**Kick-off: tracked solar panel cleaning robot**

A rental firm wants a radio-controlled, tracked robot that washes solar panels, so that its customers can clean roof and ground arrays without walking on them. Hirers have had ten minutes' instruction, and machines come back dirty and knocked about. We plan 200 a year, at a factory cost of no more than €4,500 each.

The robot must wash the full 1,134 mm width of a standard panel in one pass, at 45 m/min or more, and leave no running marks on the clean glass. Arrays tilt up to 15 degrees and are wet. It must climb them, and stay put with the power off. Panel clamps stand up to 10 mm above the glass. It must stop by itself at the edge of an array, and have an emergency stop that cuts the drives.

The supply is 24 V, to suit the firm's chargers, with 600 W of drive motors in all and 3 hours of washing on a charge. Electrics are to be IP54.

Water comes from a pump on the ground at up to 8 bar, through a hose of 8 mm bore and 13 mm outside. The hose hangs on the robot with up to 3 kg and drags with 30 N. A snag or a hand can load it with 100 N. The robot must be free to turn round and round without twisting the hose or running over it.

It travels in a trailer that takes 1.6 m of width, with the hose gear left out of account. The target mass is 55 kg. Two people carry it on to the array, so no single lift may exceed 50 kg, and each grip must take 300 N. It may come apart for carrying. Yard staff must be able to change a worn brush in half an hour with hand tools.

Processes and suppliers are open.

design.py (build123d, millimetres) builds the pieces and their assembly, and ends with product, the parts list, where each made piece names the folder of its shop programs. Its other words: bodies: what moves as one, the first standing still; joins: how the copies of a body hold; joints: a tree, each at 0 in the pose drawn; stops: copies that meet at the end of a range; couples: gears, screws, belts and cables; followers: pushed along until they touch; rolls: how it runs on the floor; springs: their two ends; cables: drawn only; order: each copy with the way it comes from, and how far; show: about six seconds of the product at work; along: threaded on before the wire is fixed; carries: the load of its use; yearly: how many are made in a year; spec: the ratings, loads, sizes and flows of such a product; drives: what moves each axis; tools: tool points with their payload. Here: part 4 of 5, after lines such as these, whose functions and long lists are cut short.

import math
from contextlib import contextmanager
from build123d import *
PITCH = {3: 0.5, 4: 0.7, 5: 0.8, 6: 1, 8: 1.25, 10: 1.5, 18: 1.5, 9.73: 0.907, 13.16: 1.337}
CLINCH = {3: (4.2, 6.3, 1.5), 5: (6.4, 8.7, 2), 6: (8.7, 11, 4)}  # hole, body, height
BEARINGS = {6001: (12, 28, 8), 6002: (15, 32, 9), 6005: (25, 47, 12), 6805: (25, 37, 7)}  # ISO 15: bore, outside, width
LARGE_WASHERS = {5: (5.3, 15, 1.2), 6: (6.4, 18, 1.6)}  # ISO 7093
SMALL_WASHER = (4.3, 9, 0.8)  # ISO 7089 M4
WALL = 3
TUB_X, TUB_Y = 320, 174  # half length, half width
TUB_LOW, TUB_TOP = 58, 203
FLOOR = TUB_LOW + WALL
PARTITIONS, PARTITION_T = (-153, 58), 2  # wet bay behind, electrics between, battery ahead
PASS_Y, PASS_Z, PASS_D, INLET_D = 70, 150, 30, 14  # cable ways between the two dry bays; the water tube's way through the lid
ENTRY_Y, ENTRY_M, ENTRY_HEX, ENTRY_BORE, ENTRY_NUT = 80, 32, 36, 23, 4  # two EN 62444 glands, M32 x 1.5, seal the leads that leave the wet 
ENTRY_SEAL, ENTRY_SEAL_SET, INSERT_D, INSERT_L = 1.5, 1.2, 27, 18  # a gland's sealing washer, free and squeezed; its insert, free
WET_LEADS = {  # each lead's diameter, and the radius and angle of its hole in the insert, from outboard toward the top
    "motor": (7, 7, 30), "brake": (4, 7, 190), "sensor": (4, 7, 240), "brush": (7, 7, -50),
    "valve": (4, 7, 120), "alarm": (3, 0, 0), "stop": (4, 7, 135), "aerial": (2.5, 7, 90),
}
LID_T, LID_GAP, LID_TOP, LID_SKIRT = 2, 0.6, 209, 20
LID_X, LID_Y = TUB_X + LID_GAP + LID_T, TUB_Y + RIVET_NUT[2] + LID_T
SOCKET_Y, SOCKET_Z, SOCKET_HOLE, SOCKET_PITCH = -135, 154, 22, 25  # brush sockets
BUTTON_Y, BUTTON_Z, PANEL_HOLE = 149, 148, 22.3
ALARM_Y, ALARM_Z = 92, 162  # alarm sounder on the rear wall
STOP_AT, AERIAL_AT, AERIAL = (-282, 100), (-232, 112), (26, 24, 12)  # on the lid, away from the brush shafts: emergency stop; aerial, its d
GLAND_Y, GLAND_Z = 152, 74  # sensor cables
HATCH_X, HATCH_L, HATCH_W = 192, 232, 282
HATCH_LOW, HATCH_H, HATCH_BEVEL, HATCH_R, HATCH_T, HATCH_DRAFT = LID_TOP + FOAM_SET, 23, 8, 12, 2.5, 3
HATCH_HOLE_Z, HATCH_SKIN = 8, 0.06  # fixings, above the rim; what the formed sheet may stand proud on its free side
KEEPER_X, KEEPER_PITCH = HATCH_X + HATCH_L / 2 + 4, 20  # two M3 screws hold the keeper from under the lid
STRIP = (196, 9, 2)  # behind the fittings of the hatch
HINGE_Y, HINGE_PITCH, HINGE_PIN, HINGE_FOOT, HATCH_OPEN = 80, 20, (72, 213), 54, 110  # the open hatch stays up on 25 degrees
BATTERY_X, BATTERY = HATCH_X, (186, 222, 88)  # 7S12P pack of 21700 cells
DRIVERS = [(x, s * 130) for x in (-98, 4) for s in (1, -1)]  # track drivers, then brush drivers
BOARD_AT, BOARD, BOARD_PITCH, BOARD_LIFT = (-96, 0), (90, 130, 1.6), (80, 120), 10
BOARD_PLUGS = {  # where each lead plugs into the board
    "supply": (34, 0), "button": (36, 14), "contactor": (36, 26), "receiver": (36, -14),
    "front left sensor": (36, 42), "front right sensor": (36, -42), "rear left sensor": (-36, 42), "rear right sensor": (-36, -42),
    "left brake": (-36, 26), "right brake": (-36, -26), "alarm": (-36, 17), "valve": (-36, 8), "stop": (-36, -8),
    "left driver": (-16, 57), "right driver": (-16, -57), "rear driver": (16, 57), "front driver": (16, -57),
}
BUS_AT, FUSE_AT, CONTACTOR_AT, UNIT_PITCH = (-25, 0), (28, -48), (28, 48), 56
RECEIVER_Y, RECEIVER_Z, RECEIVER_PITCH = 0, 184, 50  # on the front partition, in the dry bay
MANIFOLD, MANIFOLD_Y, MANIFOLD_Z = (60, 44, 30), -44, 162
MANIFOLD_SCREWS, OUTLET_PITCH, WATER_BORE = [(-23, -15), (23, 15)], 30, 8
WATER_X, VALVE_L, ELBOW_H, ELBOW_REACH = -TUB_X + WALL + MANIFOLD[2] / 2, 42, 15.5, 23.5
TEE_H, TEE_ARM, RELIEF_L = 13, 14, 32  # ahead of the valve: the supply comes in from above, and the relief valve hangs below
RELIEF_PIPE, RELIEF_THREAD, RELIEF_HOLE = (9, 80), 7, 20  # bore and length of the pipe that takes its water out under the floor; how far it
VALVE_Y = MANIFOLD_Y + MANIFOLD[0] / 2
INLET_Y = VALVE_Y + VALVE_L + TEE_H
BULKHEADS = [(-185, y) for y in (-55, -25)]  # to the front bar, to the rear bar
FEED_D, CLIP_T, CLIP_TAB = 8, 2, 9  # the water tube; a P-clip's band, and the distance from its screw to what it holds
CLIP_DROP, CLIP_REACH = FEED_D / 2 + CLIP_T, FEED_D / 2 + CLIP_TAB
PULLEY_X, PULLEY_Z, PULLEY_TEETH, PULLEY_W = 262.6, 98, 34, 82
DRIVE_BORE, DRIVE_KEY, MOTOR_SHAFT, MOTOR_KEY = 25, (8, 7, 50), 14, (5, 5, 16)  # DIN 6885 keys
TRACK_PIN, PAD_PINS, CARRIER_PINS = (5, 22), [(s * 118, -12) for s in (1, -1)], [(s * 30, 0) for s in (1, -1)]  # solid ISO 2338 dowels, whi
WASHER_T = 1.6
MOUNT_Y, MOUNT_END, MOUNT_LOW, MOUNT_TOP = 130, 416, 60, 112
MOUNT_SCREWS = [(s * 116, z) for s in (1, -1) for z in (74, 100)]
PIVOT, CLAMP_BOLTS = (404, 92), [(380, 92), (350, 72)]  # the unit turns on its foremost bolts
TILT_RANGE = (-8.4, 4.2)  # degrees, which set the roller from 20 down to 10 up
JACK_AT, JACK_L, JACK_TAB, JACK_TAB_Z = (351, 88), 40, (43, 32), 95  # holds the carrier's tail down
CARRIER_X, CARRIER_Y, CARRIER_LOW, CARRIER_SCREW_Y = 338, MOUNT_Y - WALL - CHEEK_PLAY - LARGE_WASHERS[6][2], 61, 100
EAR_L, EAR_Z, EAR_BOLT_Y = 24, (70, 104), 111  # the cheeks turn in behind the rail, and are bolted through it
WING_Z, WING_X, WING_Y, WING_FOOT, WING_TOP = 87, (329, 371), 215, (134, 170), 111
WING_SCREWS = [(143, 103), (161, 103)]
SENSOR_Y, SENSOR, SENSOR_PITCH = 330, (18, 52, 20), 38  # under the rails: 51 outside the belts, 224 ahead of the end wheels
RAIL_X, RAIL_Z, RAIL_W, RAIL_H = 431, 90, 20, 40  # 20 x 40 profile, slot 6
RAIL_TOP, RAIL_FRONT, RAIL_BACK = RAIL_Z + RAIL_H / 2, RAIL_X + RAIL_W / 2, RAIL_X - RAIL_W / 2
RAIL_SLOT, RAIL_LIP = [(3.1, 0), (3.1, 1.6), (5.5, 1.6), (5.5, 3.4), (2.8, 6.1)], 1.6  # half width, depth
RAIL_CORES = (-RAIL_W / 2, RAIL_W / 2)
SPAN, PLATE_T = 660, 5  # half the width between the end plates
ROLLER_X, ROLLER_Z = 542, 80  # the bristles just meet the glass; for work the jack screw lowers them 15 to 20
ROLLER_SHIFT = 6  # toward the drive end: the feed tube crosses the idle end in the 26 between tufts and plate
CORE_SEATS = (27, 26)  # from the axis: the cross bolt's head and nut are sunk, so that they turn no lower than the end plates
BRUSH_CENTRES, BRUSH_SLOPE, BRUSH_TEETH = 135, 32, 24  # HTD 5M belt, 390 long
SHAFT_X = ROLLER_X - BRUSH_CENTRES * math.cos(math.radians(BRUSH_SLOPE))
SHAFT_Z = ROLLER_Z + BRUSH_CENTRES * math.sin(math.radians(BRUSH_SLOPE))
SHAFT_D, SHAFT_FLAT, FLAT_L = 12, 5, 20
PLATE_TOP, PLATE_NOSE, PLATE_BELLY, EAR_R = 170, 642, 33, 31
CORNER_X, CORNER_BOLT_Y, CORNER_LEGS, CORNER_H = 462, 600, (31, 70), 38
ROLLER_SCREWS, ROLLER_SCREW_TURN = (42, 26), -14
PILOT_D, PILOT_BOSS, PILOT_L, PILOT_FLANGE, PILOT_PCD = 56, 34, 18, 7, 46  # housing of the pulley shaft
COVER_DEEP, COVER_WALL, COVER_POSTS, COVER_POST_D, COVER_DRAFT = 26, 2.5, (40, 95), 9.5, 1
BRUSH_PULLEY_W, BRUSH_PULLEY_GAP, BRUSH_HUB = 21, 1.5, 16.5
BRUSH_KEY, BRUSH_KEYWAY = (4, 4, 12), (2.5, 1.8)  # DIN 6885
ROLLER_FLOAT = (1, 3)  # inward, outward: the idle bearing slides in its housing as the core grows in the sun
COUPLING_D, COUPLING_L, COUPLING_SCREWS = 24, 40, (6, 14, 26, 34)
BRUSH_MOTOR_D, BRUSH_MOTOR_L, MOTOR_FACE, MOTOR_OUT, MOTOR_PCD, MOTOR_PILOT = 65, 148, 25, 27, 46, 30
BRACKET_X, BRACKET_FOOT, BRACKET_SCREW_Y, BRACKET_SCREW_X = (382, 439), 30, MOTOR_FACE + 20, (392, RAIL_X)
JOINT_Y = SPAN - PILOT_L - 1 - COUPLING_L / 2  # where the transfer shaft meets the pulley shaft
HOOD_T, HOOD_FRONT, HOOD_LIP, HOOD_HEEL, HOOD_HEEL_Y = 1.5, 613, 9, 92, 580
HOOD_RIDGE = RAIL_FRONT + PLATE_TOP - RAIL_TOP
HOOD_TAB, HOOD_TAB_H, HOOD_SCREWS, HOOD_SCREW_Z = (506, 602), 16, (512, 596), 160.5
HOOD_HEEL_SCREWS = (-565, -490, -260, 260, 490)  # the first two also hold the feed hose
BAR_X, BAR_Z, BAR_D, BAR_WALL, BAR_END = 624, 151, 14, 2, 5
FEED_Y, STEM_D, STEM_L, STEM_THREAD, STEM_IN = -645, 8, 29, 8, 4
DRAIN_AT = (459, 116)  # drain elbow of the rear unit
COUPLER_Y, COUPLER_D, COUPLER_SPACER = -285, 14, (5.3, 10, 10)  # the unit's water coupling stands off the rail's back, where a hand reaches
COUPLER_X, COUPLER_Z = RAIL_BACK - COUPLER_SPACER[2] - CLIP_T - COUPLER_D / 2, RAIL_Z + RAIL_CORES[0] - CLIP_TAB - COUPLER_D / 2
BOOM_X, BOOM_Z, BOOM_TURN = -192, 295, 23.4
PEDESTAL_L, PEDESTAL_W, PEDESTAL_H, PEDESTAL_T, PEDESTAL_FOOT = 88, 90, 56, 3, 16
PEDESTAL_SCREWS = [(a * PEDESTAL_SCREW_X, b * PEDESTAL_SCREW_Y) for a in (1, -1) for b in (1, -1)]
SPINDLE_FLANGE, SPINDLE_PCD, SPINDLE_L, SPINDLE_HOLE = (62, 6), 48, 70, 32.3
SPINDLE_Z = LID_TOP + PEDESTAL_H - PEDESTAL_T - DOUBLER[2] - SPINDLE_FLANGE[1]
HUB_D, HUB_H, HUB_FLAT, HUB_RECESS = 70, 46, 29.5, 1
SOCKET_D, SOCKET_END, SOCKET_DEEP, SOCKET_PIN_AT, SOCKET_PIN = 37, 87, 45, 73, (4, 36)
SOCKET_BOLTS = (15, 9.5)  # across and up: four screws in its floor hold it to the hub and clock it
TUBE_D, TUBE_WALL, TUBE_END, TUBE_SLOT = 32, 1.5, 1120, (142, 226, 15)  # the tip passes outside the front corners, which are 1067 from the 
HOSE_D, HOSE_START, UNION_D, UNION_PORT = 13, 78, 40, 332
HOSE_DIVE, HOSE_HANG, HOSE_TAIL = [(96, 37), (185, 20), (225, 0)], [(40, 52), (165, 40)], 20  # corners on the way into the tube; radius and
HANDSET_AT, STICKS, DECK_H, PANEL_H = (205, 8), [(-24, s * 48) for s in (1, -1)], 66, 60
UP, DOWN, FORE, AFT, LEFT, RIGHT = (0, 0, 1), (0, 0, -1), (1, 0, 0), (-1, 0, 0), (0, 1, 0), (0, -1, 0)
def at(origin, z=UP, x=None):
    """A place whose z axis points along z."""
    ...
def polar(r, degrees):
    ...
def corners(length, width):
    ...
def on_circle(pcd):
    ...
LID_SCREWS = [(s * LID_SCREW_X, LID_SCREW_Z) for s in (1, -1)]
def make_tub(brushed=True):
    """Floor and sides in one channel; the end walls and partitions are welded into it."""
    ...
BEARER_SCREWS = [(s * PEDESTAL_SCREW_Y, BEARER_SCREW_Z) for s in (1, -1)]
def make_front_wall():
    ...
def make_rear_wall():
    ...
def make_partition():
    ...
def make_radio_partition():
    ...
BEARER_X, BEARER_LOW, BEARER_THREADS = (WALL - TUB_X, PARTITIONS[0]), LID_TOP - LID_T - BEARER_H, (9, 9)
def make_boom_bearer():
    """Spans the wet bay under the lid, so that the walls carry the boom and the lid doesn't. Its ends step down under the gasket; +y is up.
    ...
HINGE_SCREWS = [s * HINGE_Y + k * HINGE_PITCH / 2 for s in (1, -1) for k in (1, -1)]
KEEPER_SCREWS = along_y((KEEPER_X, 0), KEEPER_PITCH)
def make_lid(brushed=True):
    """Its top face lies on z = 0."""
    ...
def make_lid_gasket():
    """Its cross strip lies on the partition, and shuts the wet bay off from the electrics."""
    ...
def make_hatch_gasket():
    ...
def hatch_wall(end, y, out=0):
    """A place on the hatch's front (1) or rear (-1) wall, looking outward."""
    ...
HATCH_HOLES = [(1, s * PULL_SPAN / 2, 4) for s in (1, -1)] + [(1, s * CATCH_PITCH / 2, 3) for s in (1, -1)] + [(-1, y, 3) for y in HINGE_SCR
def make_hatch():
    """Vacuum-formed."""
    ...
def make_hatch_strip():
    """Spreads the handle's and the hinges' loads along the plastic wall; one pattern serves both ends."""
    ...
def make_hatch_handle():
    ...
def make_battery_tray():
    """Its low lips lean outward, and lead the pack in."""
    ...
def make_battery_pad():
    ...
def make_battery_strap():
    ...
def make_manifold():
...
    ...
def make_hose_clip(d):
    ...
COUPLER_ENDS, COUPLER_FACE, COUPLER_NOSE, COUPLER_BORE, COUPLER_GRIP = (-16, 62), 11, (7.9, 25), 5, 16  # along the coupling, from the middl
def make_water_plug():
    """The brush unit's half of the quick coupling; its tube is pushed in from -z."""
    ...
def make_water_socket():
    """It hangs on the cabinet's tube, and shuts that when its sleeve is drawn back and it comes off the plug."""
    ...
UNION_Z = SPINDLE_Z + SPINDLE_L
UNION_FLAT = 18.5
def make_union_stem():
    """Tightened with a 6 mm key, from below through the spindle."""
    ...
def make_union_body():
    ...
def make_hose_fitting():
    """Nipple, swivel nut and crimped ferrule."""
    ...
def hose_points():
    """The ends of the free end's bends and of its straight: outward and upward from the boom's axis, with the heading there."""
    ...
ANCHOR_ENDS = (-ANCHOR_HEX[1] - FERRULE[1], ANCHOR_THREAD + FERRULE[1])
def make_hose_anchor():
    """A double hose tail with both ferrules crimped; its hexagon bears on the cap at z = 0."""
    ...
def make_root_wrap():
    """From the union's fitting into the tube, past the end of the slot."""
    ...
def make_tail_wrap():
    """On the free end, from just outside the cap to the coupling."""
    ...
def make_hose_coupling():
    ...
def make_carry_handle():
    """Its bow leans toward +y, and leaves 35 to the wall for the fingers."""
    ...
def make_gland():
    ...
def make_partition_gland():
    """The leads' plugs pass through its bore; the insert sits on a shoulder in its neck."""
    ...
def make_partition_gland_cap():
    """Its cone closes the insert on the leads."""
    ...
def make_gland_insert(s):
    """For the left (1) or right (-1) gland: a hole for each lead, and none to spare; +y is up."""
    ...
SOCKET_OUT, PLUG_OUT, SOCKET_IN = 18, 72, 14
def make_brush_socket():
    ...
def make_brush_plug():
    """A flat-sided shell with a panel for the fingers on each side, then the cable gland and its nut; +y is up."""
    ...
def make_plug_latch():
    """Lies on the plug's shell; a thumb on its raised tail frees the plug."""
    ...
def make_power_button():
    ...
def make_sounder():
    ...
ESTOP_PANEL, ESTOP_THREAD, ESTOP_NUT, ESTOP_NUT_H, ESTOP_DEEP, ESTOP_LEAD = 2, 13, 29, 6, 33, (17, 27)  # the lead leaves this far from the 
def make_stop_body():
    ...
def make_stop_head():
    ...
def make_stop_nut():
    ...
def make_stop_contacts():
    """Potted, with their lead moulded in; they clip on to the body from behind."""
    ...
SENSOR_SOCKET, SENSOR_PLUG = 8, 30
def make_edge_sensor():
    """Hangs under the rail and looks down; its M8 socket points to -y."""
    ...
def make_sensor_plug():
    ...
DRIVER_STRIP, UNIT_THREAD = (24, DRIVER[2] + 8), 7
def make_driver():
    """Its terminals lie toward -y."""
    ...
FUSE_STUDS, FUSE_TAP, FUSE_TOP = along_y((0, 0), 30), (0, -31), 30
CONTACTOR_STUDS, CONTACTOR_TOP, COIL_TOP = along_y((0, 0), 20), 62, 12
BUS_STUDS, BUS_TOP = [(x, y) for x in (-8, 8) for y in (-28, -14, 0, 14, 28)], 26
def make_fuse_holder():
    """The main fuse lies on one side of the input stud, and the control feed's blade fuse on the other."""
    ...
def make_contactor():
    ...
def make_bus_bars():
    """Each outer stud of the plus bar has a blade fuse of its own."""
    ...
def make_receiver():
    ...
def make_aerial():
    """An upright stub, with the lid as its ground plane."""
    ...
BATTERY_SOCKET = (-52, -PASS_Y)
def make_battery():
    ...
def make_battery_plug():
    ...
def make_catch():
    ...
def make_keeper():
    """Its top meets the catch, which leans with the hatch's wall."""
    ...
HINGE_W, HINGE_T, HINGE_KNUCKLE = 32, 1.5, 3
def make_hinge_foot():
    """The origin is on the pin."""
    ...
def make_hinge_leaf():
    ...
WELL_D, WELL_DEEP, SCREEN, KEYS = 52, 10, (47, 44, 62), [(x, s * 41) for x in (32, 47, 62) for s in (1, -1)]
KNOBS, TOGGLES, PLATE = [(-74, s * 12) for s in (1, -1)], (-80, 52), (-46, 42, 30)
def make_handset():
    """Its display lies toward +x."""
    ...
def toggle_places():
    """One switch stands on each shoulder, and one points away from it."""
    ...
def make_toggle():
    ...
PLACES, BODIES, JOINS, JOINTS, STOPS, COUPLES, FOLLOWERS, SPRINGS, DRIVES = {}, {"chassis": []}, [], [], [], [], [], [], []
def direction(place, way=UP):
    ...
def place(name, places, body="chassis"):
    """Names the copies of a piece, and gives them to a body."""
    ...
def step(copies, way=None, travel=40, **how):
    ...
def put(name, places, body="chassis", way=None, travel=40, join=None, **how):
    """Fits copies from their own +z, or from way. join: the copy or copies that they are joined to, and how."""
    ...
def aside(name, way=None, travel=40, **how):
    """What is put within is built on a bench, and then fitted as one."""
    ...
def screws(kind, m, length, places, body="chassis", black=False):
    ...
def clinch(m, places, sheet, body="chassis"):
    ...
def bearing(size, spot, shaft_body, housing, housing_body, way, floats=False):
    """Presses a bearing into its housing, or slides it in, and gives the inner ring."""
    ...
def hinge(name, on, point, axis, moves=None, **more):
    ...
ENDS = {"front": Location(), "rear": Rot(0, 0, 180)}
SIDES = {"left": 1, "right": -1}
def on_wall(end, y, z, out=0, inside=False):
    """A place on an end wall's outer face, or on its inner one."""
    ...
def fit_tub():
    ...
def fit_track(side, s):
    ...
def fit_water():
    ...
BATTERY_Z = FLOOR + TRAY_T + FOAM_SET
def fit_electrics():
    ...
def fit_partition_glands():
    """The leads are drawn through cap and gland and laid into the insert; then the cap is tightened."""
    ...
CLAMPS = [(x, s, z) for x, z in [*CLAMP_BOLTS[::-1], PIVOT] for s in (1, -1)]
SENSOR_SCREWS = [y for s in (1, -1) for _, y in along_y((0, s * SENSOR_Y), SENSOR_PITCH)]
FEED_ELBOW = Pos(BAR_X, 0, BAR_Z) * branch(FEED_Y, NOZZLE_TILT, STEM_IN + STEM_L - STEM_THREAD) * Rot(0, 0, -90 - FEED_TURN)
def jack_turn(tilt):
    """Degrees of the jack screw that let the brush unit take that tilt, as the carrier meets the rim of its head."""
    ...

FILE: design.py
def fit_brush(end):
    unit, shafts, roller, frame = f"{end} height", f"{end} brush", f"{end} roller", ENDS[end]
    fore, left, right = (direction(frame, way) for way in (FORE, LEFT, RIGHT))
    flats, slope, screws_turn = [(x, 0, z) for x, z in (polar(1, 210 - BRUSH_SLOPE), polar(1, -BRUSH_SLOPE), polar(1, ROLLER_SCREW_TURN))]

    def spot(x, y, z, looks=UP, x_dir=None):
        return frame * at((x, y, z), looks, x_dir)

    def on_face(points, s, out=PLATE_T):
        return [spot(ROLLER_X + x, s * (SPAN + out), ROLLER_Z + z, (0, s, 0)) for x, z in points]

    def on_shaft(y, x_dir=flats):
        return spot(SHAFT_X, y, SHAFT_Z, LEFT, x_dir)

    def fit_plate_screws(s):
        screws("Countersunk", 5, 16, on_face(RAIL_SCREWS + HOUSING_SCREWS, s), unit, black=True)
        screws("Countersunk", 5, 12, on_face(CORNER_SCREWS, s), unit, black=True)
        screws("Button", 3, 10, on_face(TAB_SCREWS, s), unit, black=True)

    with aside(f"{end} mount", fore):
        mount = put("Mount", spot(TUB_X, 0, 0))
        clinch(6, [spot(*JACK_AT, JACK_TAB_Z - WALL, DOWN)], mount)
    screws("Button", 6, 12, [on_wall(end, y, z, WALL) for y, z in MOUNT_SCREWS])
    for side, s in SIDES.items():
        put(f"{side.title()} wing", spot(TUB_X, 0, WING_Z), way=fore)
        screws("Button", 5, 8, [on_wall(end, s * y, z, WALL) for y, z in WING_SCREWS], black=True)
    with aside(f"{end} brush unit", fore, 120):
        put("Brush rail", spot(RAIL_X, 0, RAIL_Z, RIGHT), unit)
        heel = [spot(RAIL_FRONT, y, RAIL_Z + RAIL_CORES[1], FORE) for y in HOOD_HEEL_SCREWS]
        top = [spot(RAIL_X, y, RAIL_TOP, UP, LEFT) for _, y in CARRIER_SCREWS + BRACKET_SCREWS[1:]]
        bottom = [spot(RAIL_X, y, RAIL_TOP - RAIL_H, DOWN, LEFT) for y in SENSOR_SCREWS]
        back, coupler = spot(RAIL_BACK, COUPLER_Y, RAIL_Z + RAIL_CORES[0], AFT), spot(COUPLER_X, COUPLER_Y, COUPLER_Z, LEFT)
        put("Hammer nut", [face * Pos(0, 0, -RAIL_LIP) for face in heel + top + bottom + [back]], unit, left, 2 * SPAN)
        put("Clip spacer", back, unit)
        with aside(f"{end} water plug", direction(back)):
            clip = put("Coupling clip", back * Pos(0, 0, COUPLER_SPACER[2]), unit)
            put("Water plug", coupler, unit, join=(clip, "clamp"))
        screws("Button", 5, 16, [back * Pos(0, 0, COUPLER_SPACER[2] + CLIP_T)], unit)
        sensors = [spot(RAIL_X, s * SENSOR_Y, RAIL_TOP - RAIL_H, UP, (s, 0, 0)) for s in (1, -1)]
        put("Edge sensor", sensors, unit, DOWN)
        screws("Button", 5, 25, [face * Pos(0, 0, SENSOR[2]) for face in bottom], unit, black=True)
        with aside(f"{end} hood", fore):
            hood = put("Hood", spot(HOOD_RIDGE, 0, PLATE_TOP), unit)
            clinch(3, [spot(x, s * (SPAN - HOOD_T), HOOD_SCREW_Z, (0, -s, 0)) for x in HOOD_SCREWS for s in (1, -1)], hood, unit)
        put("Hose clip", [spot(RAIL_FRONT + HOOD_T, y, RAIL_Z + RAIL_CORES[1], FORE, RIGHT) for y in HOOD_HEEL_SCREWS[:2]], unit)
        screws("Button", 5, 8, [face * Pos(0, 0, HOOD_T + CLIP_T) for face in heel[:2]], unit)
        screws("Button", 5, 6, [face * Pos(0, 0, HOOD_T) for face in heel[2:]], unit)
        for s in (1, -1):
            with aside(f"{end} corner {s + 2}", DOWN, 50):
                corner = spot(RAIL_FRONT, s * SPAN, RAIL_Z, (0, 0, -s))
                bracket = put("Corner bracket", corner, unit)
                clinch(5, [corner * at((CORNER_X - RAIL_FRONT, WALL, z), LEFT) for z in RAIL_CORES] + [corner * at((WALL, SPAN - CORNER_BOLT_Y, 0), FORE)], bracket, unit)
        screws("Button", 5, 25, [spot(RAIL_BACK, s * CORNER_BOLT_Y, RAIL_Z, AFT) for s in (1, -1)], unit)
        with aside(f"{end} carrier", UP):
            carrier = put("Carrier", spot(RAIL_X, 0, RAIL_TOP), unit)
            clinch(6, [spot(x, s * (CARRIER_Y - WALL), z, (0, -s, 0)) for x, s, z in CLAMPS], carrier, unit)
            clinch(5, [spot(BRACKET_SCREW_X[0], BRACKET_SCREW_Y, RAIL_TOP, DOWN)], carrier, unit)
            put("Large washer M6", [spot(x, s * CARRIER_Y, z, (0, s, 0)) for x, s, z in CLAMPS], unit, travel=10, join=(carrier, "glue"))  # they stay on when the unit comes off
        screws("Button", 5, 8, [face * Pos(0, 0, WALL) for face in top[:2]], unit, black=True)
        ears = [spot(RAIL_FRONT, s * EAR_BOLT_Y, RAIL_Z + RAIL_CORES[0], FORE) for s in (1, -1)]
        put("Large washer M5", ears, unit)
        put("Lock nut M5", [ear * Pos(0, 0, LARGE_WASHERS[5][2]) for ear in ears], unit)
        screws("Button", 5, 35, [ear * at((0, 0, -RAIL_W - WALL), DOWN) for ear in ears], unit)
        put("Motor bracket", spot(RAIL_X, MOTOR_FACE, RAIL_TOP + WALL), unit)
        screws("Button", 5, 10, [spot(x, BRACKET_SCREW_Y, RAIL_TOP + 2 * WALL) for x in BRACKET_SCREW_X], unit, black=True)
        motor = place("Brush motor", on_shaft(MOTOR_FACE, FORE), unit) + place("Brush motor output", on_shaft(MOTOR_FACE), shafts)
        step(motor, right)
        screws("Button", 5, 10, [on_shaft(MOTOR_FACE + WALL, FORE) * Pos(x, y, 0) for x, y in on_circle(MOTOR_PCD)], unit, black=True)
        couplings = [on_shaft(y - COUPLING_L / 2) for y in (MOTOR_FACE + MOTOR_OUT + 0.5, JOINT_Y - 0.25)]
        put("Motor coupling", couplings[0], shafts)
        put("Transfer shaft", on_shaft(MOTOR_FACE + MOTOR_OUT + 0.5), shafts)
        put("Coupling", couplings[1], shafts)
        put("Idle plate" if end == "front" else "Drain plate", on_face([(0, 0)], -1, 0), unit)
        if end == "rear":
            put("Drain elbow", spot(DRAIN_AT[0], -SPAN - PLATE_T, DRAIN_AT[1], RIGHT, UP), unit)
            put("Drain tee", spot(DRAIN_AT[0], -SPAN, DRAIN_AT[1], LEFT, FORE), unit, travel=10)
        bar = spot(BAR_X, 0, BAR_Z)
        with aside(f"{end} spray bar", path=[[BAR_STUD * v + v for v in left], [100 * v for v in fore]]):
            tube = put("Spray bar", bar, unit)
            put("Bar end", [spot(BAR_X, s * SPAN, BAR_Z, (0, s, 0)) for s in (1, -1)], unit, join=(tube, "weld"))  # TIG
            put("Nozzle stem", [bar * branch(y, tilt, STEM_IN) for y, tilt in BAR_BRANCHES], unit, join=(tube, "weld"))
            mouths = [bar * branch(y, tilt, STEM_IN + STEM_L - STEM_THREAD) for y, tilt in BAR_BRANCHES[:-1]]
            put("Nozzle", mouths, unit)
            put("Nozzle cap", mouths, unit)
            put("Feed elbow", frame * FEED_ELBOW, unit)
        with aside(f"{end} roller set", path=[[4 * v for v in left], [0, 0, -170]]):
            put("Roller", spot(ROLLER_X, ROLLER_SHIFT, ROLLER_Z, LEFT, flats), roller)
            for s, name, seat, play in ((-1, "Idle stub", "Idle housing", ROLLER_FLOAT[1]), (1, "Drive stub", "Roller housing", 0)):
                stub_end = spot(ROLLER_X, s * SPAN, ROLLER_Z, (0, s, 0), flats)
                core_end = stub_end * Pos(0, 0, s * ROLLER_SHIFT)
                put("Core plug", core_end, roller, travel=60)
                stub = put(name, stub_end, roller, travel=60)
                screws("Cap", 6, 60, [core_end * at((CORE_SEATS[0], 0, CROSS_BOLT), FORE)], roller)
                put("Lock nut M6", core_end * at((-CORE_SEATS[1], 0, CROSS_BOLT), AFT), roller, travel=60)
                with aside(f"{end} roller bearing {s + 2}", direction(stub_end), 60):
                    housing = put(seat, spot(ROLLER_X, s * SPAN, ROLLER_Z, (0, s, 0), screws_turn), unit)
                    inner = bearing(6002, stub_end * Pos(0, 0, -play) * Rot(180, 0, 0), roller, housing, unit, direction(stub_end), floats=play > 0)
                JOINS.append([inner, stub, "press"])
        fit_plate_screws(-1)
        with aside(f"{end} drive end", left, 60):
            put("Drive plate", spot(ROLLER_X, SPAN + PLATE_T, ROLLER_Z, RIGHT), unit)
            with aside(f"{end} pulley shaft", right):
                housing = put("Shaft housing", on_shaft(SPAN, slope), unit)
                rings = [bearing(6001, on_shaft(SPAN - k * BEARINGS[6001][2]), shafts, housing, unit, left) for k in (2, 1)]
                pulley_shaft = put("Pulley shaft", on_shaft(SPAN), shafts, travel=50)
                JOINS.extend([r, pulley_shaft, "press"] for r in rings)
            seats = [face * Rot(180, 0, 0) for face in on_face(PILOT_SCREWS, 1, -PILOT_FLANGE)]
            put("Washer M4", seats, unit)
            screws("Button", 4, 12, [seat * Pos(0, 0, SMALL_WASHER[2]) for seat in seats], unit)
        fit_plate_screws(1)
        screws("Set", 5, 10, [coupling * at((SHAFT_FLAT + 10, 0, z), FORE) for coupling in couplings for z in COUPLING_SCREWS], shafts, black=True)
        for s in (1, -1):
            put("Washer M8", on_face([on_plate(BAR_X, BAR_Z)], s), unit)
            put("Lock nut M8", on_face([on_plate(BAR_X, BAR_Z)], s, PLATE_T + WASHER_T), unit)
        seats = {body: spot(x, SPAN + PULLEY_SEAT, z, LEFT, flats) for body, x, z in ((shafts, SHAFT_X, SHAFT_Z), (roller, ROLLER_X, ROLLER_Z))}
        for body, seat in seats.items():
            put("Brush key", seat * Pos(KEY_FLOOR, 0, KEY_AT - PULLEY_SEAT), body, direction(seat, FORE), 10)
            hinge(body, unit, (seat * Pos(0, 0, -SPAN - PULLEY_SEAT)).position, left)
        with aside(f"{end} belt set", left):
            pulleys = [place("Brush pulley", seat, body)[0] for body, seat in seats.items()]
            step(pulleys)
            belt = put("Brush belt", spot(SHAFT_X, SPAN + PULLEY_SEAT + BRUSH_PULLEY_W / 2, SHAFT_Z, RIGHT, slope), unit, in_place="wound")
        for body, seat in seats.items():
            put("Large washer M5", seat * Pos(0, 0, BRUSH_HUB), body)
            screws("Button", 5, 10, [seat * Pos(0, 0, BRUSH_HUB + LARGE_WASHERS[5][2])], body)
        put("Belt cover", on_shaft(SPAN + PLATE_T, slope), unit)
        screws("Button", 4, 30, on_face(COVER_SCREWS, 1, PLATE_T + COVER_DEEP - 1), unit)
    faces = [spot(x, s * MOUNT_Y, z, (0, s, 0)) for x, s, z in CLAMPS]
    washers = put("Washer M6", faces, unit)
    bolts = screws("Cap", 6, 16, [face * Pos(0, 0, WASHER_T) for face in faces], unit)
    jack, head = f"{end} jack", spot(*JACK_AT, RAIL_TOP + WALL)
    jack_screw = screws("Cap", 6, JACK_L, [head], jack, black=True)[0]
    plug_set = [copy for name in ("Brush plug", "Plug latch") for copy in place(name, on_wall(end, SOCKET_Y, SOCKET_Z))]
    step(plug_set, fore, 15)
    JOINS.append([plug_set[1], f"Brush socket-{len(PLACES['Brush plug'])}", "snap"])
    put("Water socket", coupler, unit, travel=15)
    put("Sensor plug", [sensor * at((0, -SENSOR[1] / 2, -SENSOR[2] / 2), RIGHT) for sensor in sensors], unit, travel=12)
    # The unit comes off with its three plugs and the water socket undone, and the jack screw and six bolts out.
    # With the six bolts eased, the unit hangs on its pivots and the jack screw; a turn of that moves the roller 2.6.
    hinge(unit, "chassis", spot(PIVOT[0], 0, PIVOT[1]).position, right, range=list(TILT_RANGE), holds_by=[washers[0], mount])
    JOINTS.append({"name": jack, "type": "screw", "on": "chassis", "moves": jack, "at": list(head.position), "axis": list(UP), "pitch": PITCH[6], "range": [jack_turn(tilt) for tilt in TILT_RANGE[::-1]]})
    FOLLOWERS.append({"joint": unit, "between": [carrier, jack_screw], "toward": -1})
    STOPS.extend({"joint": unit, "at": limit, "between": [bolts[0], mount]} for limit in TILT_RANGE)
    COUPLES.append({"follows": roller, "drive": shafts, "between": pulleys[::-1], "belt": belt})
    DRIVES.append({"joint": shafts, "by": motor, "rated": 4.3, "peak": 9, "speed": 1800})


HATCH = Pos(HATCH_X, 0, HATCH_LOW)
BOOM = Pos(BOOM_X, 0, BOOM_Z) * Rot(0, 0, BOOM_TURN)
OUTLET_TURN, HOSE_LIFT = math.degrees(math.atan2(INLET_Y, WATER_X - BOOM_X)), 50


def within(end, y, inward):
    """A place on the inside of the hatch's front (1) or rear (-1) wall, looking inward."""
    return HATCH * hatch_wall(end, y, -HATCH_T - inward) * Rot(180, 0, 0)


def fit_lid():
    under = LID_TOP - LID_T
    put("Boom bearer", [at((0, y, BEARER_LOW), RIGHT) for y, _ in BEARER_SCREWS], way=UP)
    screws("Countersunk", 4, 10, [on_wall("rear", y, z) for y, z in BEARER_SCREWS])
    screws("Button", 4, 10, [at((PARTITIONS[0] + PARTITION_T, y, z), FORE) for y, z in BEARER_SCREWS])
    with aside("lid set", UP, 60):
        lid = put("Lid", Pos(0, 0, LID_TOP))
        clinch(3, [at((HINGE_FOOT, y, under), DOWN) for y in HINGE_SCREWS], lid)
        put("Lid gasket", at((0, 0, under), DOWN), join=(lid, "glue"))
        put("Hatch gasket", Pos(HATCH_X, 0, LID_TOP), join=(lid, "glue"))
        put("Keeper", Pos(KEEPER_X, 0, LID_TOP))
        screws("Button", 3, 5, [at((x, y, under), DOWN) for x, y in KEEPER_SCREWS])
        put("Lid grommet", Pos(WATER_X, INLET_Y, LID_TOP), travel=10, join=(lid, "snap"))
        stop = Pos(*STOP_AT, LID_TOP)
        step(place("Stop button", stop) + place("Stop button head", stop), UP, 60)
        put("Stop button nut", stop, way=DOWN, travel=25)
        put("Stop contacts", stop, way=DOWN, travel=15)
        put("Aerial", Pos(*AERIAL_AT, LID_TOP))
        put("Gland nut", at((*AERIAL_AT, under), DOWN), travel=15)
        with aside("hatch set", UP):
            put("Hatch", HATCH, "hatch")
            put("Hatch strip", [within(end, 0, 0) for end in (1, -1)], "hatch", travel=15)
            put("Catch", HATCH * hatch_wall(1, 0, HATCH_SKIN), "hatch")
            put("Hatch handle", HATCH * hatch_wall(1, 0, HATCH_SKIN), "hatch")
            for (end, y, m), length in zip(HATCH_HOLES[:4], (12, 12, 10, 10)):
                screws("Button", m, length, [within(end, y, STRIP[2])], "hatch")
            for s in (1, -1):
                pin = Pos(HINGE_PIN[0], s * HINGE_Y, HINGE_PIN[1])
                step(place("Hinge foot", pin) + place("Hinge leaf", pin, "hatch"), AFT)
            screws("Button", 3, 12, [HATCH * hatch_wall(-1, y, HINGE_T) for y in HINGE_SCREWS], "hatch")
            put("Lock nut M3", [within(-1, y, STRIP[2]) for y in HINGE_SCREWS], "hatch", travel=10)
        screws("Button", 3, 6, [Pos(HINGE_FOOT, y, LID_TOP + HINGE_T) for y in HINGE_SCREWS])
    screws("Button", 4, 12, [at((x, s * LID_Y, z), (0, s, 0)) for x, z in LID_SCREWS for s in (1, -1)], black=True)
    hinge("hatch", "chassis", (HINGE_PIN[0], 0, HINGE_PIN[1]), RIGHT, range=[0, HATCH_OPEN], after={"boom": 90})
    STOPS.extend([{"joint": "hatch", "at": 0, "between": ["Catch-1", "Keeper-1"]}, {"joint": "hatch", "at": HATCH_OPEN, "between": ["Hinge leaf-1", "Hinge foot-1"]}])


def fit_boom():
    along = direction(BOOM, FORE)
    with aside("swivel", UP):
        pedestal = put("Pedestal", Pos(BOOM_X, 0, LID_TOP))
        put("Pedestal doubler", Pos(BOOM_X, 0, LID_TOP + PEDESTAL_H - PEDESTAL_T), way=DOWN, travel=60, join=(pedestal, "weld"))  # MAG, 3 mm fillets
        spindle = put("Spindle", Pos(BOOM_X, 0, SPINDLE_Z), way=DOWN, travel=110)
        screws("Button", 5, 16, [at((BOOM_X + x, y, SPINDLE_Z), DOWN) for x, y in on_circle(SPINDLE_PCD)])
        with aside("hub set", UP, 60):
            hub = put("Hub", BOOM, "boom")
            rings = [bearing(6005, Pos(BOOM_X, 0, z), "chassis", hub, "boom", way) for z, way in zip(SWIVEL_BEARINGS, (DOWN, UP))]
            socket = BOOM * at((HUB_FLAT, 0, 0), FORE, RIGHT)
            put("Boom socket", socket, "boom")
            screws("Cap", 5, 25, [socket * Pos(x, y, SOCKET_FLOOR) for x, y in corners(*SOCKET_BOLTS)], "boom")
        JOINS.extend([r, spindle, "press"] for r in rings)
        put("Circlip", Pos(BOOM_X, 0, SPINDLE_Z + CIRCLIP_Z), in_place="opened")
        step(place("Union stem", Pos(BOOM_X, 0, UNION_Z)) + place("Union body", BOOM * Pos(0, 0, UNION_Z - BOOM_Z), "boom"), UP)
        put("Push-in elbow", at((BOOM_X, 0, SPINDLE_Z), DOWN, (*polar(1, OUTLET_TURN), 0)))
    screws("Button", 5, 12, [Pos(BOOM_X + x, y, LID_TOP + PEDESTAL_T) for x, y in PEDESTAL_SCREWS])
    put("Boom tube", BOOM, "boom", along, 60)
    put("Boom pin", BOOM * at((SOCKET_PIN_AT, SOCKET_PIN[1] / 2, 0), RIGHT), "boom", join=("Boom socket-1", "press"))
    with aside("boom tip", along, 80):
        put("Boom cap", BOOM * at((TUBE_END, 0, 0), FORE), "boom")
        put("Hose anchor", BOOM * at((TUBE_END - CAP_L, 0, 0), FORE), "boom", direction(BOOM, AFT))
    screws("Button", 4, 8, [BOOM * TUBE_CAP_HOLE], "boom", black=True)
    put("Hose fitting", BOOM * at((UNION_FLAT, 0, UNION_PORT - BOOM_Z), FORE), "boom", travel=10)
    x, z, heading = hose_points()[-1]
    dx, dz = polar(1, heading)
    put("Hose coupling", BOOM * at((x, 0, z), (dx, 0, dz), LEFT), "hose end")
    put("Root wrap", BOOM, "boom", in_place="wound")
    put("Tail wrap", BOOM, "hose end", in_place="wound")
    tip = (BOOM * Pos(TUBE_END + CAP_T, 0, 0)).position  # the hose bends all along its free end as the supply hose draws it outward
    hinge("hose end", "boom", tip, direction(BOOM, RIGHT), range=[0, HOSE_LIFT], slack=True)
    hinge("boom", "chassis", BOOM.position, UP, after={"hose end": HOSE_LIFT})


def fit_handset():
    home = Pos(*HANDSET_AT, HATCH_LOW + HATCH_H)
    parts = {
        "Handset": [(0, 0, 0)],
        "Gimbal": [(x, y, DECK_H - WELL_DEEP) for x, y in STICKS],
        "Stick": [(x, y, DECK_H - WELL_DEEP + 9) for x, y in STICKS],
        "Display": [(SCREEN[0], 0, PANEL_H - 1)],
        "Handset key": [(x, y, PANEL_H) for x, y in KEYS],
        "Switch plate": [(PLATE[0], 0, DECK_H)],
        "Handset stop": [(PLATE[0], 0, DECK_H + 2)],
        "Knob": [(x, y, DECK_H) for x, y in KNOBS],
    }
    switches = place("Toggle", [home * spot for spot in toggle_places()], "handset")
    step([copy for name, points in parts.items() for copy in place(name, [home * Pos(*p) for p in points], "handset")] + switches, UP)
    JOINTS.append({"name": "handset", "type": "slide", "on": "chassis", "moves": "handset", "at": list(home.position), "axis": list(UP), "range": [0, 350], "loose": True})


fit_tub()
for side, s in SIDES.items():
    fit_track(side, s)
fit_water()
fit_electrics()
fit_partition_glands()
for end in ENDS:
    fit_brush(end)
fit_lid()
fit_boom()
fit_handset()


# ================================================================ cables and hoses
# Supply rails
#   24 V drive:   battery (58 Ah, 80 A) > 100 A plug > 70 A fuse > 100 A contactor > 100 A bus bars, in 10 mm2 silicone wire;
#                 then a 20 A fuse and 2.5 mm2 to each of four drivers, limited to 16 A. 33.6 A rated, and 65.6 A with every motor at its peak
#   24 V control: 5 A fuse on the main fuse's input stud > 0.75 mm2 > controller board > its 3 A fuse > on-off switch; 1.7 A for sensors, receiver, valve and the stop rail
#   24 V stop:    control rail > emergency stop (NC) > the receiver's two stop relays, wired past the processor > contactor coil (0.2 A) and both brakes (0.35 A each); opening it cuts the drives and drops the brakes
#   5 V logic:    converter on the board, 0.2 A, for the processor and the drivers' inputs
# Loads
#   track motors, 8 A rated and 16 A peak, with Hall encoders: left and right driver, 7 mm lead (3 x 1.5 + 5 x 0.25 mm2)
#   brush motors, likewise: front and rear driver, 7 mm lead to the wall socket, then plug and 8 mm loop
#   drivers: speed, direction and tachometer on a 4 mm lead each from the board. The processor reads all four tachometers: a motor that runs
#                 under half its set speed for 1 s is jammed, so it opens the contactor and sounds the alarm until the handset resets it. 16 A flow no longer than that
#   brakes, valve, contactor coil, alarm sounder: a transistor output each on the board, two-core leads
#   four edge sensors, receiver, on-off switch, emergency stop: inputs of the board, 4 mm leads; the sensors' leads unplug with the brush units
#   aerial: coaxial lead to the receiver
CABLES = []
RED, DARK, GREY, WATER = "red plastic", "black rubber", "grey plastic", "#1c1d1f plastic"
HIGH_WAY, LOW_WAY, LID_WAY = 150, 118, 175  # heights at which the leads cross the cabinet
MAIN_WIRE = 6.5
ENTRY_STRAIGHT = 45  # behind the partition, the leads line up with their gland this far from it


def cable(d, finish, *points, frame=Location()):
    """Straight runs between the points, with each corner bent to a little over three diameters. A point may name its body."""
    bodies = [p[3] if len(p) > 3 else "chassis" for p in points]
    spots = [(frame * Pos(*p[:3])).position for p in points]
    ways = [(b - a).normalized() for a, b in zip(spots, spots[1:])]
    through = [(bodies[0], spots[0], ways[0])]
    for body, spot, before, after in zip(bodies[1:], spots[1:], ways, ways[1:]):
        reach = 3.1 * d * math.tan(math.radians(before.get_angle(after)) / 2)
        through += [(body, spot - before * reach, before), (body, spot + after * reach, after)] if reach > 1.5 else [(body, spot, before + after)]
    through.append((bodies[-1], spots[-1], ways[-1]))
    CABLES.append({"d": d, "finish": finish, "through": [[body, [round(v, 2) for v in spot], [round(v, 3) for v in way.normalized()]] for body, spot, way in through]})


def down_to(x, y, z, high=LOW_WAY):
    return [(x, y, high), (x, y, z)]


def up_from(x, y, z, high=LOW_WAY):
    return down_to(x, y, z, high)[::-1]


def grommet(s, clock, start, end, out=7):
    """From x = start to end, through the front partition's left (1) or right (-1) grommet, at that angle round its bore."""
    y, z = polar(out, clock)
    return [(x, s * (PASS_Y + y), PASS_Z + z) for x in (start, end)]


def wet_lead(lead, s, finish, behind, end, ahead):
    """By the points behind the wet bay's partition, straight through its own hole in the left (1) or right (-1) gland to x = end, and on by the points ahead."""
    d, out, clock = WET_LEADS[lead]
    y, z = polar(out, clock)
    cable(d, finish, *behind, *[(x, s * (ENTRY_Y + y), PASS_Z + z) for x in (PARTITIONS[0] - ENTRY_STRAIGHT, end)], *ahead)


def plug(name):
    return BOARD_AT[0] + BOARD_PLUGS[name][0], BOARD_AT[1] + BOARD_PLUGS[name][1], TUB_LOW + BOARD_LIFT + BOARD[2]


def stud(unit, offset, top):
    return unit[0] + offset[0], unit[1] + offset[1], FLOOR + top


def terminal(driver, along):
    x, y = DRIVERS[["left", "right", "rear", "front"].index(driver)]
    return x + along, y - math.copysign(DRIVER_STRIP[0], y), FLOOR + DRIVER_STRIP[1]

def wire_supply():
    fuse_out, fuse_in = (stud(FUSE_AT, p, FUSE_TOP) for p in FUSE_STUDS)
    switched, live = (stud(CONTACTOR_AT, p, CONTACTOR_TOP) for p in CONTACTOR_STUDS)
    minus, plus = ([stud(BUS_AT, p, BUS_TOP) for p in bar] for bar in (BUS_STUDS[:5], BUS_STUDS[5:]))
    x, z = BATTERY_X + BATTERY_SOCKET[0] - 22, BATTERY_Z + BATTERY[2] + 20
    for finish, clock, end in ((RED, 130, fuse_in), (DARK, 50, minus[2])):
        way = grommet(-1, clock, PARTITIONS[1] + 14, end[0] if end is fuse_in else minus[2][0] + 20)
        cable(MAIN_WIRE, finish, (x, way[0][1], z), (x - 9, way[0][1], z), *way, *([(end[0], end[1], end[2])] if end is fuse_in else down_to(*end, HIGH_WAY - 10)))
    cable(MAIN_WIRE, RED, *up_from(*fuse_out, HIGH_WAY), *down_to(*live, HIGH_WAY))
    cable(MAIN_WIRE, RED, *up_from(*switched, HIGH_WAY), *down_to(*plus[2], HIGH_WAY))
    for driver, k in (("left", 3), ("right", 1), ("rear", 4), ("front", 0)):
        cable(3.5, RED, *up_from(*plus[k], LOW_WAY + 5), *down_to(*terminal(driver, 26), LOW_WAY + 5))
        cable(3.5, DARK, *up_from(*minus[k]), *down_to(*terminal(driver, 16)))
        cable(4, GREY, *up_from(*plug(f"{driver} driver"), LOW_WAY - 5), *down_to(*terminal(driver, -30), LOW_WAY - 5))
    x, y, z = plug("supply")
    cable(2, RED, *up_from(*stud(FUSE_AT, FUSE_TAP, FUSE_TOP), 102), *down_to(x, y + 2, z, 102))
    cable(2, DARK, *up_from(*minus[2], 98), *down_to(x, y - 2, z, 98))
    cable(4, GREY, *up_from(*plug("contactor"), 106), *down_to(*stud(CONTACTOR_AT, (-12, 28), COIL_TOP), 106))


def wire_ends():
    rear_x, front_x, dry_x = plug("stop")[0], plug("button")[0], PARTITIONS[1] + 26
    for side, s in SIDES.items():
        motor, brake = ((-PULLEY_X, s * (TUB_Y - WALL + along), PULLEY_Z + 40) for along in (MOTOR_LEAD, BRAKE_LEAD))
        wet_lead("motor", s, DARK, up_from(*motor, 164), rear_x + 10, down_to(*terminal(side, -6), 134))
        wet_lead("brake", s, DARK, [*up_from(*brake, 151), (brake[0] + 40, s * 64, 151)], rear_x, down_to(*plug(f"{side} brake")))
        for end, way in ((1, "front"), (-1, "rear")):
            y, z = SENSOR_Y - SENSOR[1] / 2 - SENSOR_PLUG, RAIL_TOP - RAIL_H - SENSOR[2] / 2
            outside = [(end * RAIL_X, s * along, z, f"{way} height") for along in (y, GLAND_Y + 40)] + [(end * run, s * GLAND_Y, high) for run, high in ((400, z - 6), (365, GLAND_Z))]
            x = dry_x if end > 0 else 20 - TUB_X
            inside = [(x, s * GLAND_Y, z) for z in (GLAND_Z, 140)]
            onward = down_to(*plug(f"{way} {side} sensor"))
            if end > 0:
                cable(4, DARK, *outside, *inside, *grommet(s, 220, dry_x, front_x), *onward)
            else:
                wet_lead("sensor", s, DARK, outside + inside + [(x + 60, s * across, 140) for across in (GLAND_Y, ENTRY_Y + 10)], rear_x, onward)
    inner = TUB_X - SOCKET_IN
    cable(7, DARK, (inner, SOCKET_Y, SOCKET_Z), (dry_x, SOCKET_Y, SOCKET_Z), *grommet(-1, -50, dry_x, 24), *down_to(*terminal("front", -6), 126))
    wet_lead("brush", 1, DARK, [(-inner, -SOCKET_Y, SOCKET_Z), (-PULLEY_X, -SOCKET_Y, SOCKET_Z)], -36, down_to(*terminal("rear", -6), 130))
    cable(4, GREY, (TUB_X - 30, BUTTON_Y, BUTTON_Z), (dry_x, BUTTON_Y, BUTTON_Z), *grommet(1, 20, dry_x, front_x + 14), *down_to(*plug("button")))
    (x, y), z = STOP_AT, LID_TOP - ESTOP_LEAD[1]  # this lead and the aerial's cross the bay, so that the lid can be lifted off
    wet_lead("stop", -1, GREY, [(x + ESTOP_LEAD[0], y, z), (x + 62, y, z), (x + 62, 5 - ENTRY_Y, z)], rear_x, down_to(*plug("stop"), 128))
    coil = (WATER_X + 52, VALVE_Y + VALVE_L / 2, MANIFOLD_Z)
    wet_lead("valve", 1, DARK, [coil, (coil[0] + 30, *coil[1:])], rear_x, down_to(*plug("valve"), 128))
    wet_lead("alarm", 1, GREY, [*((run - TUB_X, ALARM_Y, ALARM_Z) for run in (30, 40)), (80 - TUB_X, ENTRY_Y, PASS_Z)], rear_x + 20, down_to(*plug("alarm"), 122))
    x, half = PARTITIONS[1] - 7, RECEIVER_PITCH / 2 + 5
    cable(4, GREY, *[(x, RECEIVER_Y - half - run, RECEIVER_Z) for run in (0, 20)], *down_to(*plug("receiver"), RECEIVER_Z - 12))
    across = [(AERIAL_AT[0] + 27, y, LID_WAY) for y in (AERIAL_AT[1], -ENTRY_Y)]
    ahead = [(along, RECEIVER_Y + half + run, RECEIVER_Z) for along, run in ((-60, 14), (x, 14), (x, 0))]
    wet_lead("aerial", -1, DARK, up_from(*AERIAL_AT, LID_TOP - AERIAL[2], LID_WAY) + across, rear_x, ahead)


BRUSH_LOOPS = {
    "front": [(424, -134, 163), (447, -125, 187), (451, -103, 211), (435, -68, 226), (409, -33, 217)],
    "rear": [(424, -133, 164), (456, -118, 198), (484, -70, 240), (466, -28, 258), (424, -10, 236)],
}


def wire_brush(end):
    frame, unit = ENDS[end], f"{end} height"
    points = [(TUB_X + PLUG_OUT, SOCKET_Y, SOCKET_Z), *BRUSH_LOOPS[end], (SHAFT_X + BRUSH_LEAD[0], BRUSH_LEAD[1], SHAFT_Z + BRUSH_LEAD[2])]
    spots = [(frame * Pos(*p)).position for p in points]
    ways = [direction(frame, FORE), *([round(v, 3) for v in (b - a).normalized()] for a, b in zip(spots, spots[2:])), list(DOWN)]
    CABLES.append({"d": 8, "finish": DARK, "through": [["chassis" if k < 2 else unit, list(spot), way] for k, (spot, way) in enumerate(zip(spots, ways))]})
    (y, z), x = MOUNT_SCREWS[3], TUB_X + 2 * WALL + 2  # a bonding lead from the socket's shell to the mount drains the brush's static charge
    cable(3, DARK, (TUB_X + 2, SOCKET_Y - 4, SOCKET_Z - SOCKET_PITCH / 2 - 4), (TUB_X + 4, SOCKET_Y - 4, 127), (x, y, MOUNT_TOP + 5), (x - 1, y, z + 3), frame=frame)


def pipe_water():
    """Spindle > relief and solenoid valve > manifold > floor > quick couplings > spray bars.

    Black, sunproof PA12 tube 8 x 5.5: 30 bar at 20 C and 17 at 60 C, least bend radius 22. The relief valve, with its pipe, holds the 8 bar supply to 11.2 when the valve shuts."""
    x, y = polar(ELBOW_REACH, OUTLET_TURN)
    cable(FEED_D, WATER, (BOOM_X + x, y, SPINDLE_Z - ELBOW_H), *down_to(WATER_X, INLET_Y, MANIFOLD_Z + TEE_ARM + PUSH_IN_L, SPINDLE_Z - ELBOW_H))
    for (x, y), end, s in zip(BULKHEADS, ENDS, (1, -1)):
        unit, low, high, across = f"{end} height", TUB_LOW - BULKHEAD_DROP, TUB_LOW - CLIP_DROP, COUPLER_X - 17
        outlet = [(WATER_X + MANIFOLD[2] / 2 + PUSH_IN_L + run, MANIFOLD_Y - s * OUTLET_PITCH / 2, MANIFOLD_Z) for run in (0, 18)]
        cable(FEED_D, WATER, *outlet, *down_to(x, y, TUB_LOW + BULKHEAD_RISE, MANIFOLD_Z))
        under = [(s * x + run, s * y, z) for run, z in ((ELBOW_REACH, low), (45, low), (85, high))] + [(across, s * y, high), (across, -GLAND_Y - 8, high)]
        cable(FEED_D, WATER, *under, *[(COUPLER_X, COUPLER_Y + COUPLER_ENDS[1] + run, COUPLER_Z, unit) for run in (20, 0)], frame=ENDS[end])

        # On the unit it passes under the rail beyond the edge sensor, runs in clips along the rail's front, and crosses the roller's end against the plate.
        (last, first), (drain_x, drain_z), beside = HOOD_HEEL_SCREWS[:2], DRAIN_AT, FEED_D / 2 + 1 - SPAN
        clip_x, clip_z = RAIL_FRONT + HOOD_T + CLIP_DROP, RAIL_Z + RAIL_CORES[1] - CLIP_REACH
        behind = [(COUPLER_X, along, COUPLER_Z) for along in (COUPLER_Y + COUPLER_ENDS[0], -SENSOR_Y - SENSOR[1] / 2 - 6)]
        along = behind + [(clip_x, first + 80, COUPLER_Z), (clip_x, first + 30, clip_z), (clip_x, last - 14, clip_z)]
        feed = [(ROLLER_X, beside, drain_z + 2), *(tuple((FEED_ELBOW * Pos(BARB_L + run, 0, FEED_H)).position) for run in (8, 0))]
        if end == "front":
            runs = [along + [(drain_x - 4, 40 - SPAN, drain_z - 4), (drain_x - 4, beside, drain_z), *feed]]
        else:
            runs = [along + [(drain_x, run - SPAN, drain_z) for run in (38, 26)], [(drain_x + BARB_L + run, 10 - SPAN, drain_z) for run in (0, 8)] + feed]
        for points in runs:
            cable(FEED_D, WATER, *[(*point, unit) for point in points], frame=ENDS[end])


def pipe_boom():
    """Braided hose 8 x 13, 20 bar: one length, cut 5 over so that it stays slack, from the rotary union into the tube and to the anchor; another from there out at the tip."""
    inner, outer = (TUBE_END - CAP_L + end for end in ANCHOR_ENDS)
    for points in ([(HOSE_START, UNION_PORT - BOOM_Z), *HOSE_DIVE, (inner, 0)], [(outer, 0), (TUBE_END + CAP_T, 0)]):
        cable(HOSE_D, "#e8641b rubber", *[(x, 0, z, "boom") for x, z in points], frame=BOOM)
    for x, z, heading in hose_points():
        dx, dz = polar(1, heading)
        CABLES[-1]["through"].append(["hose end", list((BOOM * Pos(x, 0, z)).position), direction(BOOM, (dx, 0, dz))])


wire_supply()
wire_ends()
for end in ENDS:
    wire_brush(end)
pipe_water()
pipe_boom()


def copies(name, piece):
    return [piece.moved(spot) for spot in PLACES[name]]


if __name__ == "__main__":
    assembly = Compound(children=[
        *copies("Tub", make_tub()),  # Tub
        *copies("Front wall", make_front_wall()),  # Front wall
        *copies("Rear wall", make_rear_wall()),  # Rear wall
        *copies("Partition", make_partition()),  # Partition
        *copies("Radio partition", make_radio_partition()),  # Radio partition
        *copies("Partition grommet", make_grommet(PASS_D, 23, PARTITION_T, 2)),  # Partition grommet
        *copies("Partition gland", make_partition_gland()),  # Partition gland
        *copies("Partition gland seal", ring(ENTRY_M, ENTRY_HEX, ENTRY_SEAL)),  # Partition gland seal
        *copies("Partition gland nut", make_nut(ENTRY_M, ENTRY_HEX, ENTRY_NUT)),  # Partition gland nut
        *copies("Left gland insert", make_gland_insert(1)),  # Left gland insert
        *copies("Right gland insert", make_gland_insert(-1)),  # Right gland insert
        *copies("Partition gland cap", make_partition_gland_cap()),  # Partition gland cap
        *copies("Gland", make_gland()),  # Gland
        *copies("Gland nut", make_nut(12, 18, 5)),  # Gland nut
        *copies("Rivet nut", make_rivet_nut()),  # Rivet nut
        *copies("Standoff", ring(3, CLINCH[3][0], BOARD_LIFT)),  # Standoff
        *copies("Track motor", make_track_motor()),  # Track motor
        *copies("Track motor output", make_track_motor_output()),  # Track motor output
        *copies("Motor key", make_key(*MOTOR_KEY)),  # Motor key
        *copies("Seal carrier", make_seal_carrier()),  # Seal carrier
        *copies("Shaft seal", make_shaft_seal()),  # Shaft seal
        *copies("Track pad", make_track_pad()),  # Track pad
        *copies("Left inner beam", make_left_inner_beam()),  # Left inner beam
        *copies("Bearing 6805 inner", make_bearing_ring(6805, outer=False)),  # Bearing 6805 inner
        *copies("Bearing 6805 outer", make_bearing_ring(6805, outer=True)),  # Bearing 6805 outer
        *copies("Drive shaft", make_drive_shaft()),  # Drive shaft
        *copies("Drive key", make_key(*DRIVE_KEY)),  # Drive key
        *copies("Drive pulley", make_drive_pulley()),  # Drive pulley
        *copies("Pulley flange", make_pulley_flange()),  # Pulley flange
        *copies("Idler pulley", make_idler_pulley()),  # Idler pulley
        *copies("Bearing 6002 inner", make_bearing_ring(6002, outer=False)),  # Bearing 6002 inner
        *copies("Bearing 6002 outer", make_bearing_ring(6002, outer=True)),  # Bearing 6002 outer
        *copies("Idler axle", make_idler_axle()),  # Idler axle
        *copies("Spacer", make_spacer()),  # Spacer
        *copies("Crossbar", make_crossbar()),  # Crossbar
        *copies("Left outer beam", make_left_outer_beam()),  # Left outer beam
        *copies("Road wheel", make_road_wheel()),  # Road wheel
        *copies("Bearing 6001 inner", make_bearing_ring(6001, outer=False)),  # Bearing 6001 inner
        *copies("Bearing 6001 outer", make_bearing_ring(6001, outer=True)),  # Bearing 6001 outer
        *copies("Wheel axle", make_wheel_axle()),  # Wheel axle
        *copies("Strut", make_strut()),  # Strut
        *copies("Spring", make_spring()),  # Spring
        *copies("End spring", make_end_spring()),  # End spring
        *copies("Guide bush", make_guide_bush()),  # Guide bush
        *copies("Track pin", make_dowel(*TRACK_PIN)),  # Track pin
        *copies("Pulley collar", make_pulley_collar()),  # Pulley collar
        *copies("Track belt", make_track_belt()),  # Track belt
        *copies("Track tread", make_track_tread()),  # Track tread
        *copies("Tension bolt", make_tension_bolt()),  # Tension bolt
        *copies("Carry handle", make_carry_handle()),  # Carry handle
        *copies("Right inner beam", make_right_inner_beam()),  # Right inner beam
        *copies("Right outer beam", make_right_outer_beam()),  # Right outer beam
        *copies("Manifold", make_manifold()),  # Manifold
        *copies("Push-in fitting", make_push_in_fitting()),  # Push-in fitting
        *copies("Valve", make_valve()),  # Valve
        *copies("Inlet tee", make_inlet_tee()),  # Inlet tee
        *copies("Relief valve", make_relief_valve()),  # Relief valve
        *copies("Relief pipe", make_relief_pipe()),  # Relief pipe
        *copies("Floor grommet", make_grommet(RELIEF_HOLE, 13, WALL, 2)),  # Floor grommet
        *copies("Push-in elbow", make_push_in_elbow()),  # Push-in elbow
        *copies("Gauge", make_gauge()),  # Gauge
        *copies("Gauge dial", make_gauge_dial()),  # Gauge dial
        *copies("Bulkhead elbow", make_bulkhead_elbow()),  # Bulkhead elbow
        *copies("Bulkhead nut", make_nut(14, 17, 4)),  # Bulkhead nut
        *copies("Hose clip", make_hose_clip(FEED_D)),  # Hose clip
        *copies("Clip spacer", ring(*COUPLER_SPACER)),  # Clip spacer
        *copies("Coupling clip", make_hose_clip(COUPLER_D)),  # Coupling clip
        *copies("Water plug", make_water_plug()),  # Water plug
        *copies("Water socket", make_water_socket()),  # Water socket
        *copies("Brush socket", make_brush_socket()),  # Brush socket
        *copies("Power button", make_power_button()),  # Power button
        *copies("Button nut", make_nut(22, 25, 3)),  # Button nut
        *copies("Stop button", make_stop_body()),  # Stop button
        *copies("Stop button head", make_stop_head()),  # Stop button head
        *copies("Stop button nut", make_stop_nut()),  # Stop button nut
        *copies("Stop contacts", make_stop_contacts()),  # Stop contacts
        *copies("Sounder", make_sounder()),  # Sounder
        *copies("Driver", make_driver()),  # Driver
        *copies("Bus bars", make_bus_bars()),  # Bus bars
        *copies("Fuse holder", make_fuse_holder()),  # Fuse holder
        *copies("Contactor", make_contactor()),  # Contactor
        *copies("Controller board", make_controller_board()),  # Controller board
        *copies("Receiver", make_receiver()),  # Receiver
        *copies("Aerial", make_aerial()),  # Aerial
        *copies("Battery tray", make_battery_tray()),  # Battery tray
        *copies("Battery pad", make_battery_pad()),  # Battery pad
        *copies("Battery", make_battery()),  # Battery
        *copies("Battery strap", make_battery_strap()),  # Battery strap
        *copies("Thumb screw", make_thumb_screw()),  # Thumb screw
        *copies("Battery plug", make_battery_plug()),  # Battery plug
        *copies("Mount", make_mount()),  # Mount
        *copies("Left wing", make_left_wing()),  # Left wing
        *copies("Edge sensor", make_edge_sensor()),  # Edge sensor
        *copies("Sensor plug", make_sensor_plug()),  # Sensor plug
        *copies("Right wing", make_right_wing()),  # Right wing
        *copies("Brush rail", make_brush_rail()),  # Brush rail
        *copies("Hammer nut", make_hammer_nut()),  # Hammer nut
        *copies("Hood", make_hood()),  # Hood
        *copies("Corner bracket", make_corner_bracket()),  # Corner bracket
        *copies("Carrier", make_carrier()),  # Carrier
        *copies("Motor bracket", make_motor_bracket()),  # Motor bracket
        *copies("Brush motor", make_brush_motor()),  # Brush motor
        *copies("Brush motor output", make_brush_motor_output()),  # Brush motor output
        *copies("Motor coupling", make_coupling()),  # Motor coupling
        *copies("Transfer shaft", make_transfer_shaft()),  # Transfer shaft
        *copies("Coupling", make_coupling()),  # Coupling
        *copies("Idle plate", make_idle_plate()),  # Idle plate
        *copies("Spray bar", make_spray_bar()),  # Spray bar
        *copies("Bar end", make_bar_end()),  # Bar end
        *copies("Nozzle stem", make_nozzle_stem()),  # Nozzle stem
        *copies("Nozzle", make_nozzle()),  # Nozzle
        *copies("Nozzle cap", make_nozzle_cap()),  # Nozzle cap
        *copies("Feed elbow", make_feed_elbow()),  # Feed elbow
        *copies("Roller", make_roller()),  # Roller
        *copies("Core plug", make_core_plug()),  # Core plug
        *copies("Idle stub", make_idle_stub()),  # Idle stub
        *copies("Idle housing", make_idle_housing()),  # Idle housing
        *copies("Drive stub", make_drive_stub()),  # Drive stub
        *copies("Roller housing", make_roller_housing()),  # Roller housing
        *copies("Drive plate", make_drive_plate()),  # Drive plate
        *copies("Shaft housing", make_shaft_housing()),  # Shaft housing
        *copies("Pulley shaft", make_pulley_shaft()),  # Pulley shaft
        *copies("Brush key", make_key(*BRUSH_KEY)),  # Brush key
        *copies("Brush pulley", make_brush_pulley()),  # Brush pulley
        *copies("Brush belt", make_brush_belt()),  # Brush belt
        *copies("Belt cover", make_belt_cover()),  # Belt cover
        *copies("Brush plug", make_brush_plug()),  # Brush plug
        *copies("Plug latch", make_plug_latch()),  # Plug latch
        *copies("Drain plate", make_drain_plate()),  # Drain plate
        *copies("Drain elbow", make_drain_elbow()),  # Drain elbow
        *copies("Drain tee", make_drain_tee()),  # Drain tee
        *copies("Boom bearer", make_boom_bearer()),  # Boom bearer
        *copies("Lid", make_lid()),  # Lid
        *copies("Lid gasket", make_lid_gasket()),  # Lid gasket
        *copies("Hatch gasket", make_hatch_gasket()),  # Hatch gasket
        *copies("Keeper", make_keeper()),  # Keeper
        *copies("Lid grommet", make_grommet(INLET_D, FEED_D, LID_T, 1.2)),  # Lid grommet
        *copies("Hatch", make_hatch()),  # Hatch
        *copies("Hatch strip", make_hatch_strip()),  # Hatch strip
        *copies("Catch", make_catch()),  # Catch
        *copies("Hatch handle", make_hatch_handle()),  # Hatch handle
        *copies("Hinge foot", make_hinge_foot()),  # Hinge foot
        *copies("Hinge leaf", make_hinge_leaf()),  # Hinge leaf
        *copies("Pedestal", make_pedestal()),  # Pedestal
        *copies("Pedestal doubler", make_pedestal_doubler()),  # Pedestal doubler
        *copies("Spindle", make_spindle()),  # Spindle
        *copies("Hub", make_hub()),  # Hub
        *copies("Bearing 6005 inner", make_bearing_ring(6005, outer=False)),  # Bearing 6005 inner
        *copies("Bearing 6005 outer", make_bearing_ring(6005, outer=True)),  # Bearing 6005 outer
        *copies("Boom socket", make_boom_socket()),  # Boom socket
        *copies("Circlip", make_circlip()),  # Circlip
        *copies("Union stem", make_union_stem()),  # Union stem
        *copies("Union body", make_union_body()),  # Union body
        *copies("Boom tube", make_boom_tube()),  # Boom tube
        *copies("Boom pin", make_spring_pin(*SOCKET_PIN)),  # Boom pin
        *copies("Boom cap", make_boom_cap()),  # Boom cap
        *copies("Hose fitting", make_hose_fitting()),  # Hose fitting
        *copies("Hose coupling", make_hose_coupling()),  # Hose coupling
        *copies("Hose anchor", make_hose_anchor()),  # Hose anchor
        *copies("Root wrap", make_root_wrap()),  # Root wrap
        *copies("Tail wrap", make_tail_wrap()),  # Tail wrap
        *copies("Toggle", make_toggle()),  # Toggle
        *copies("Handset", make_handset()),  # Handset
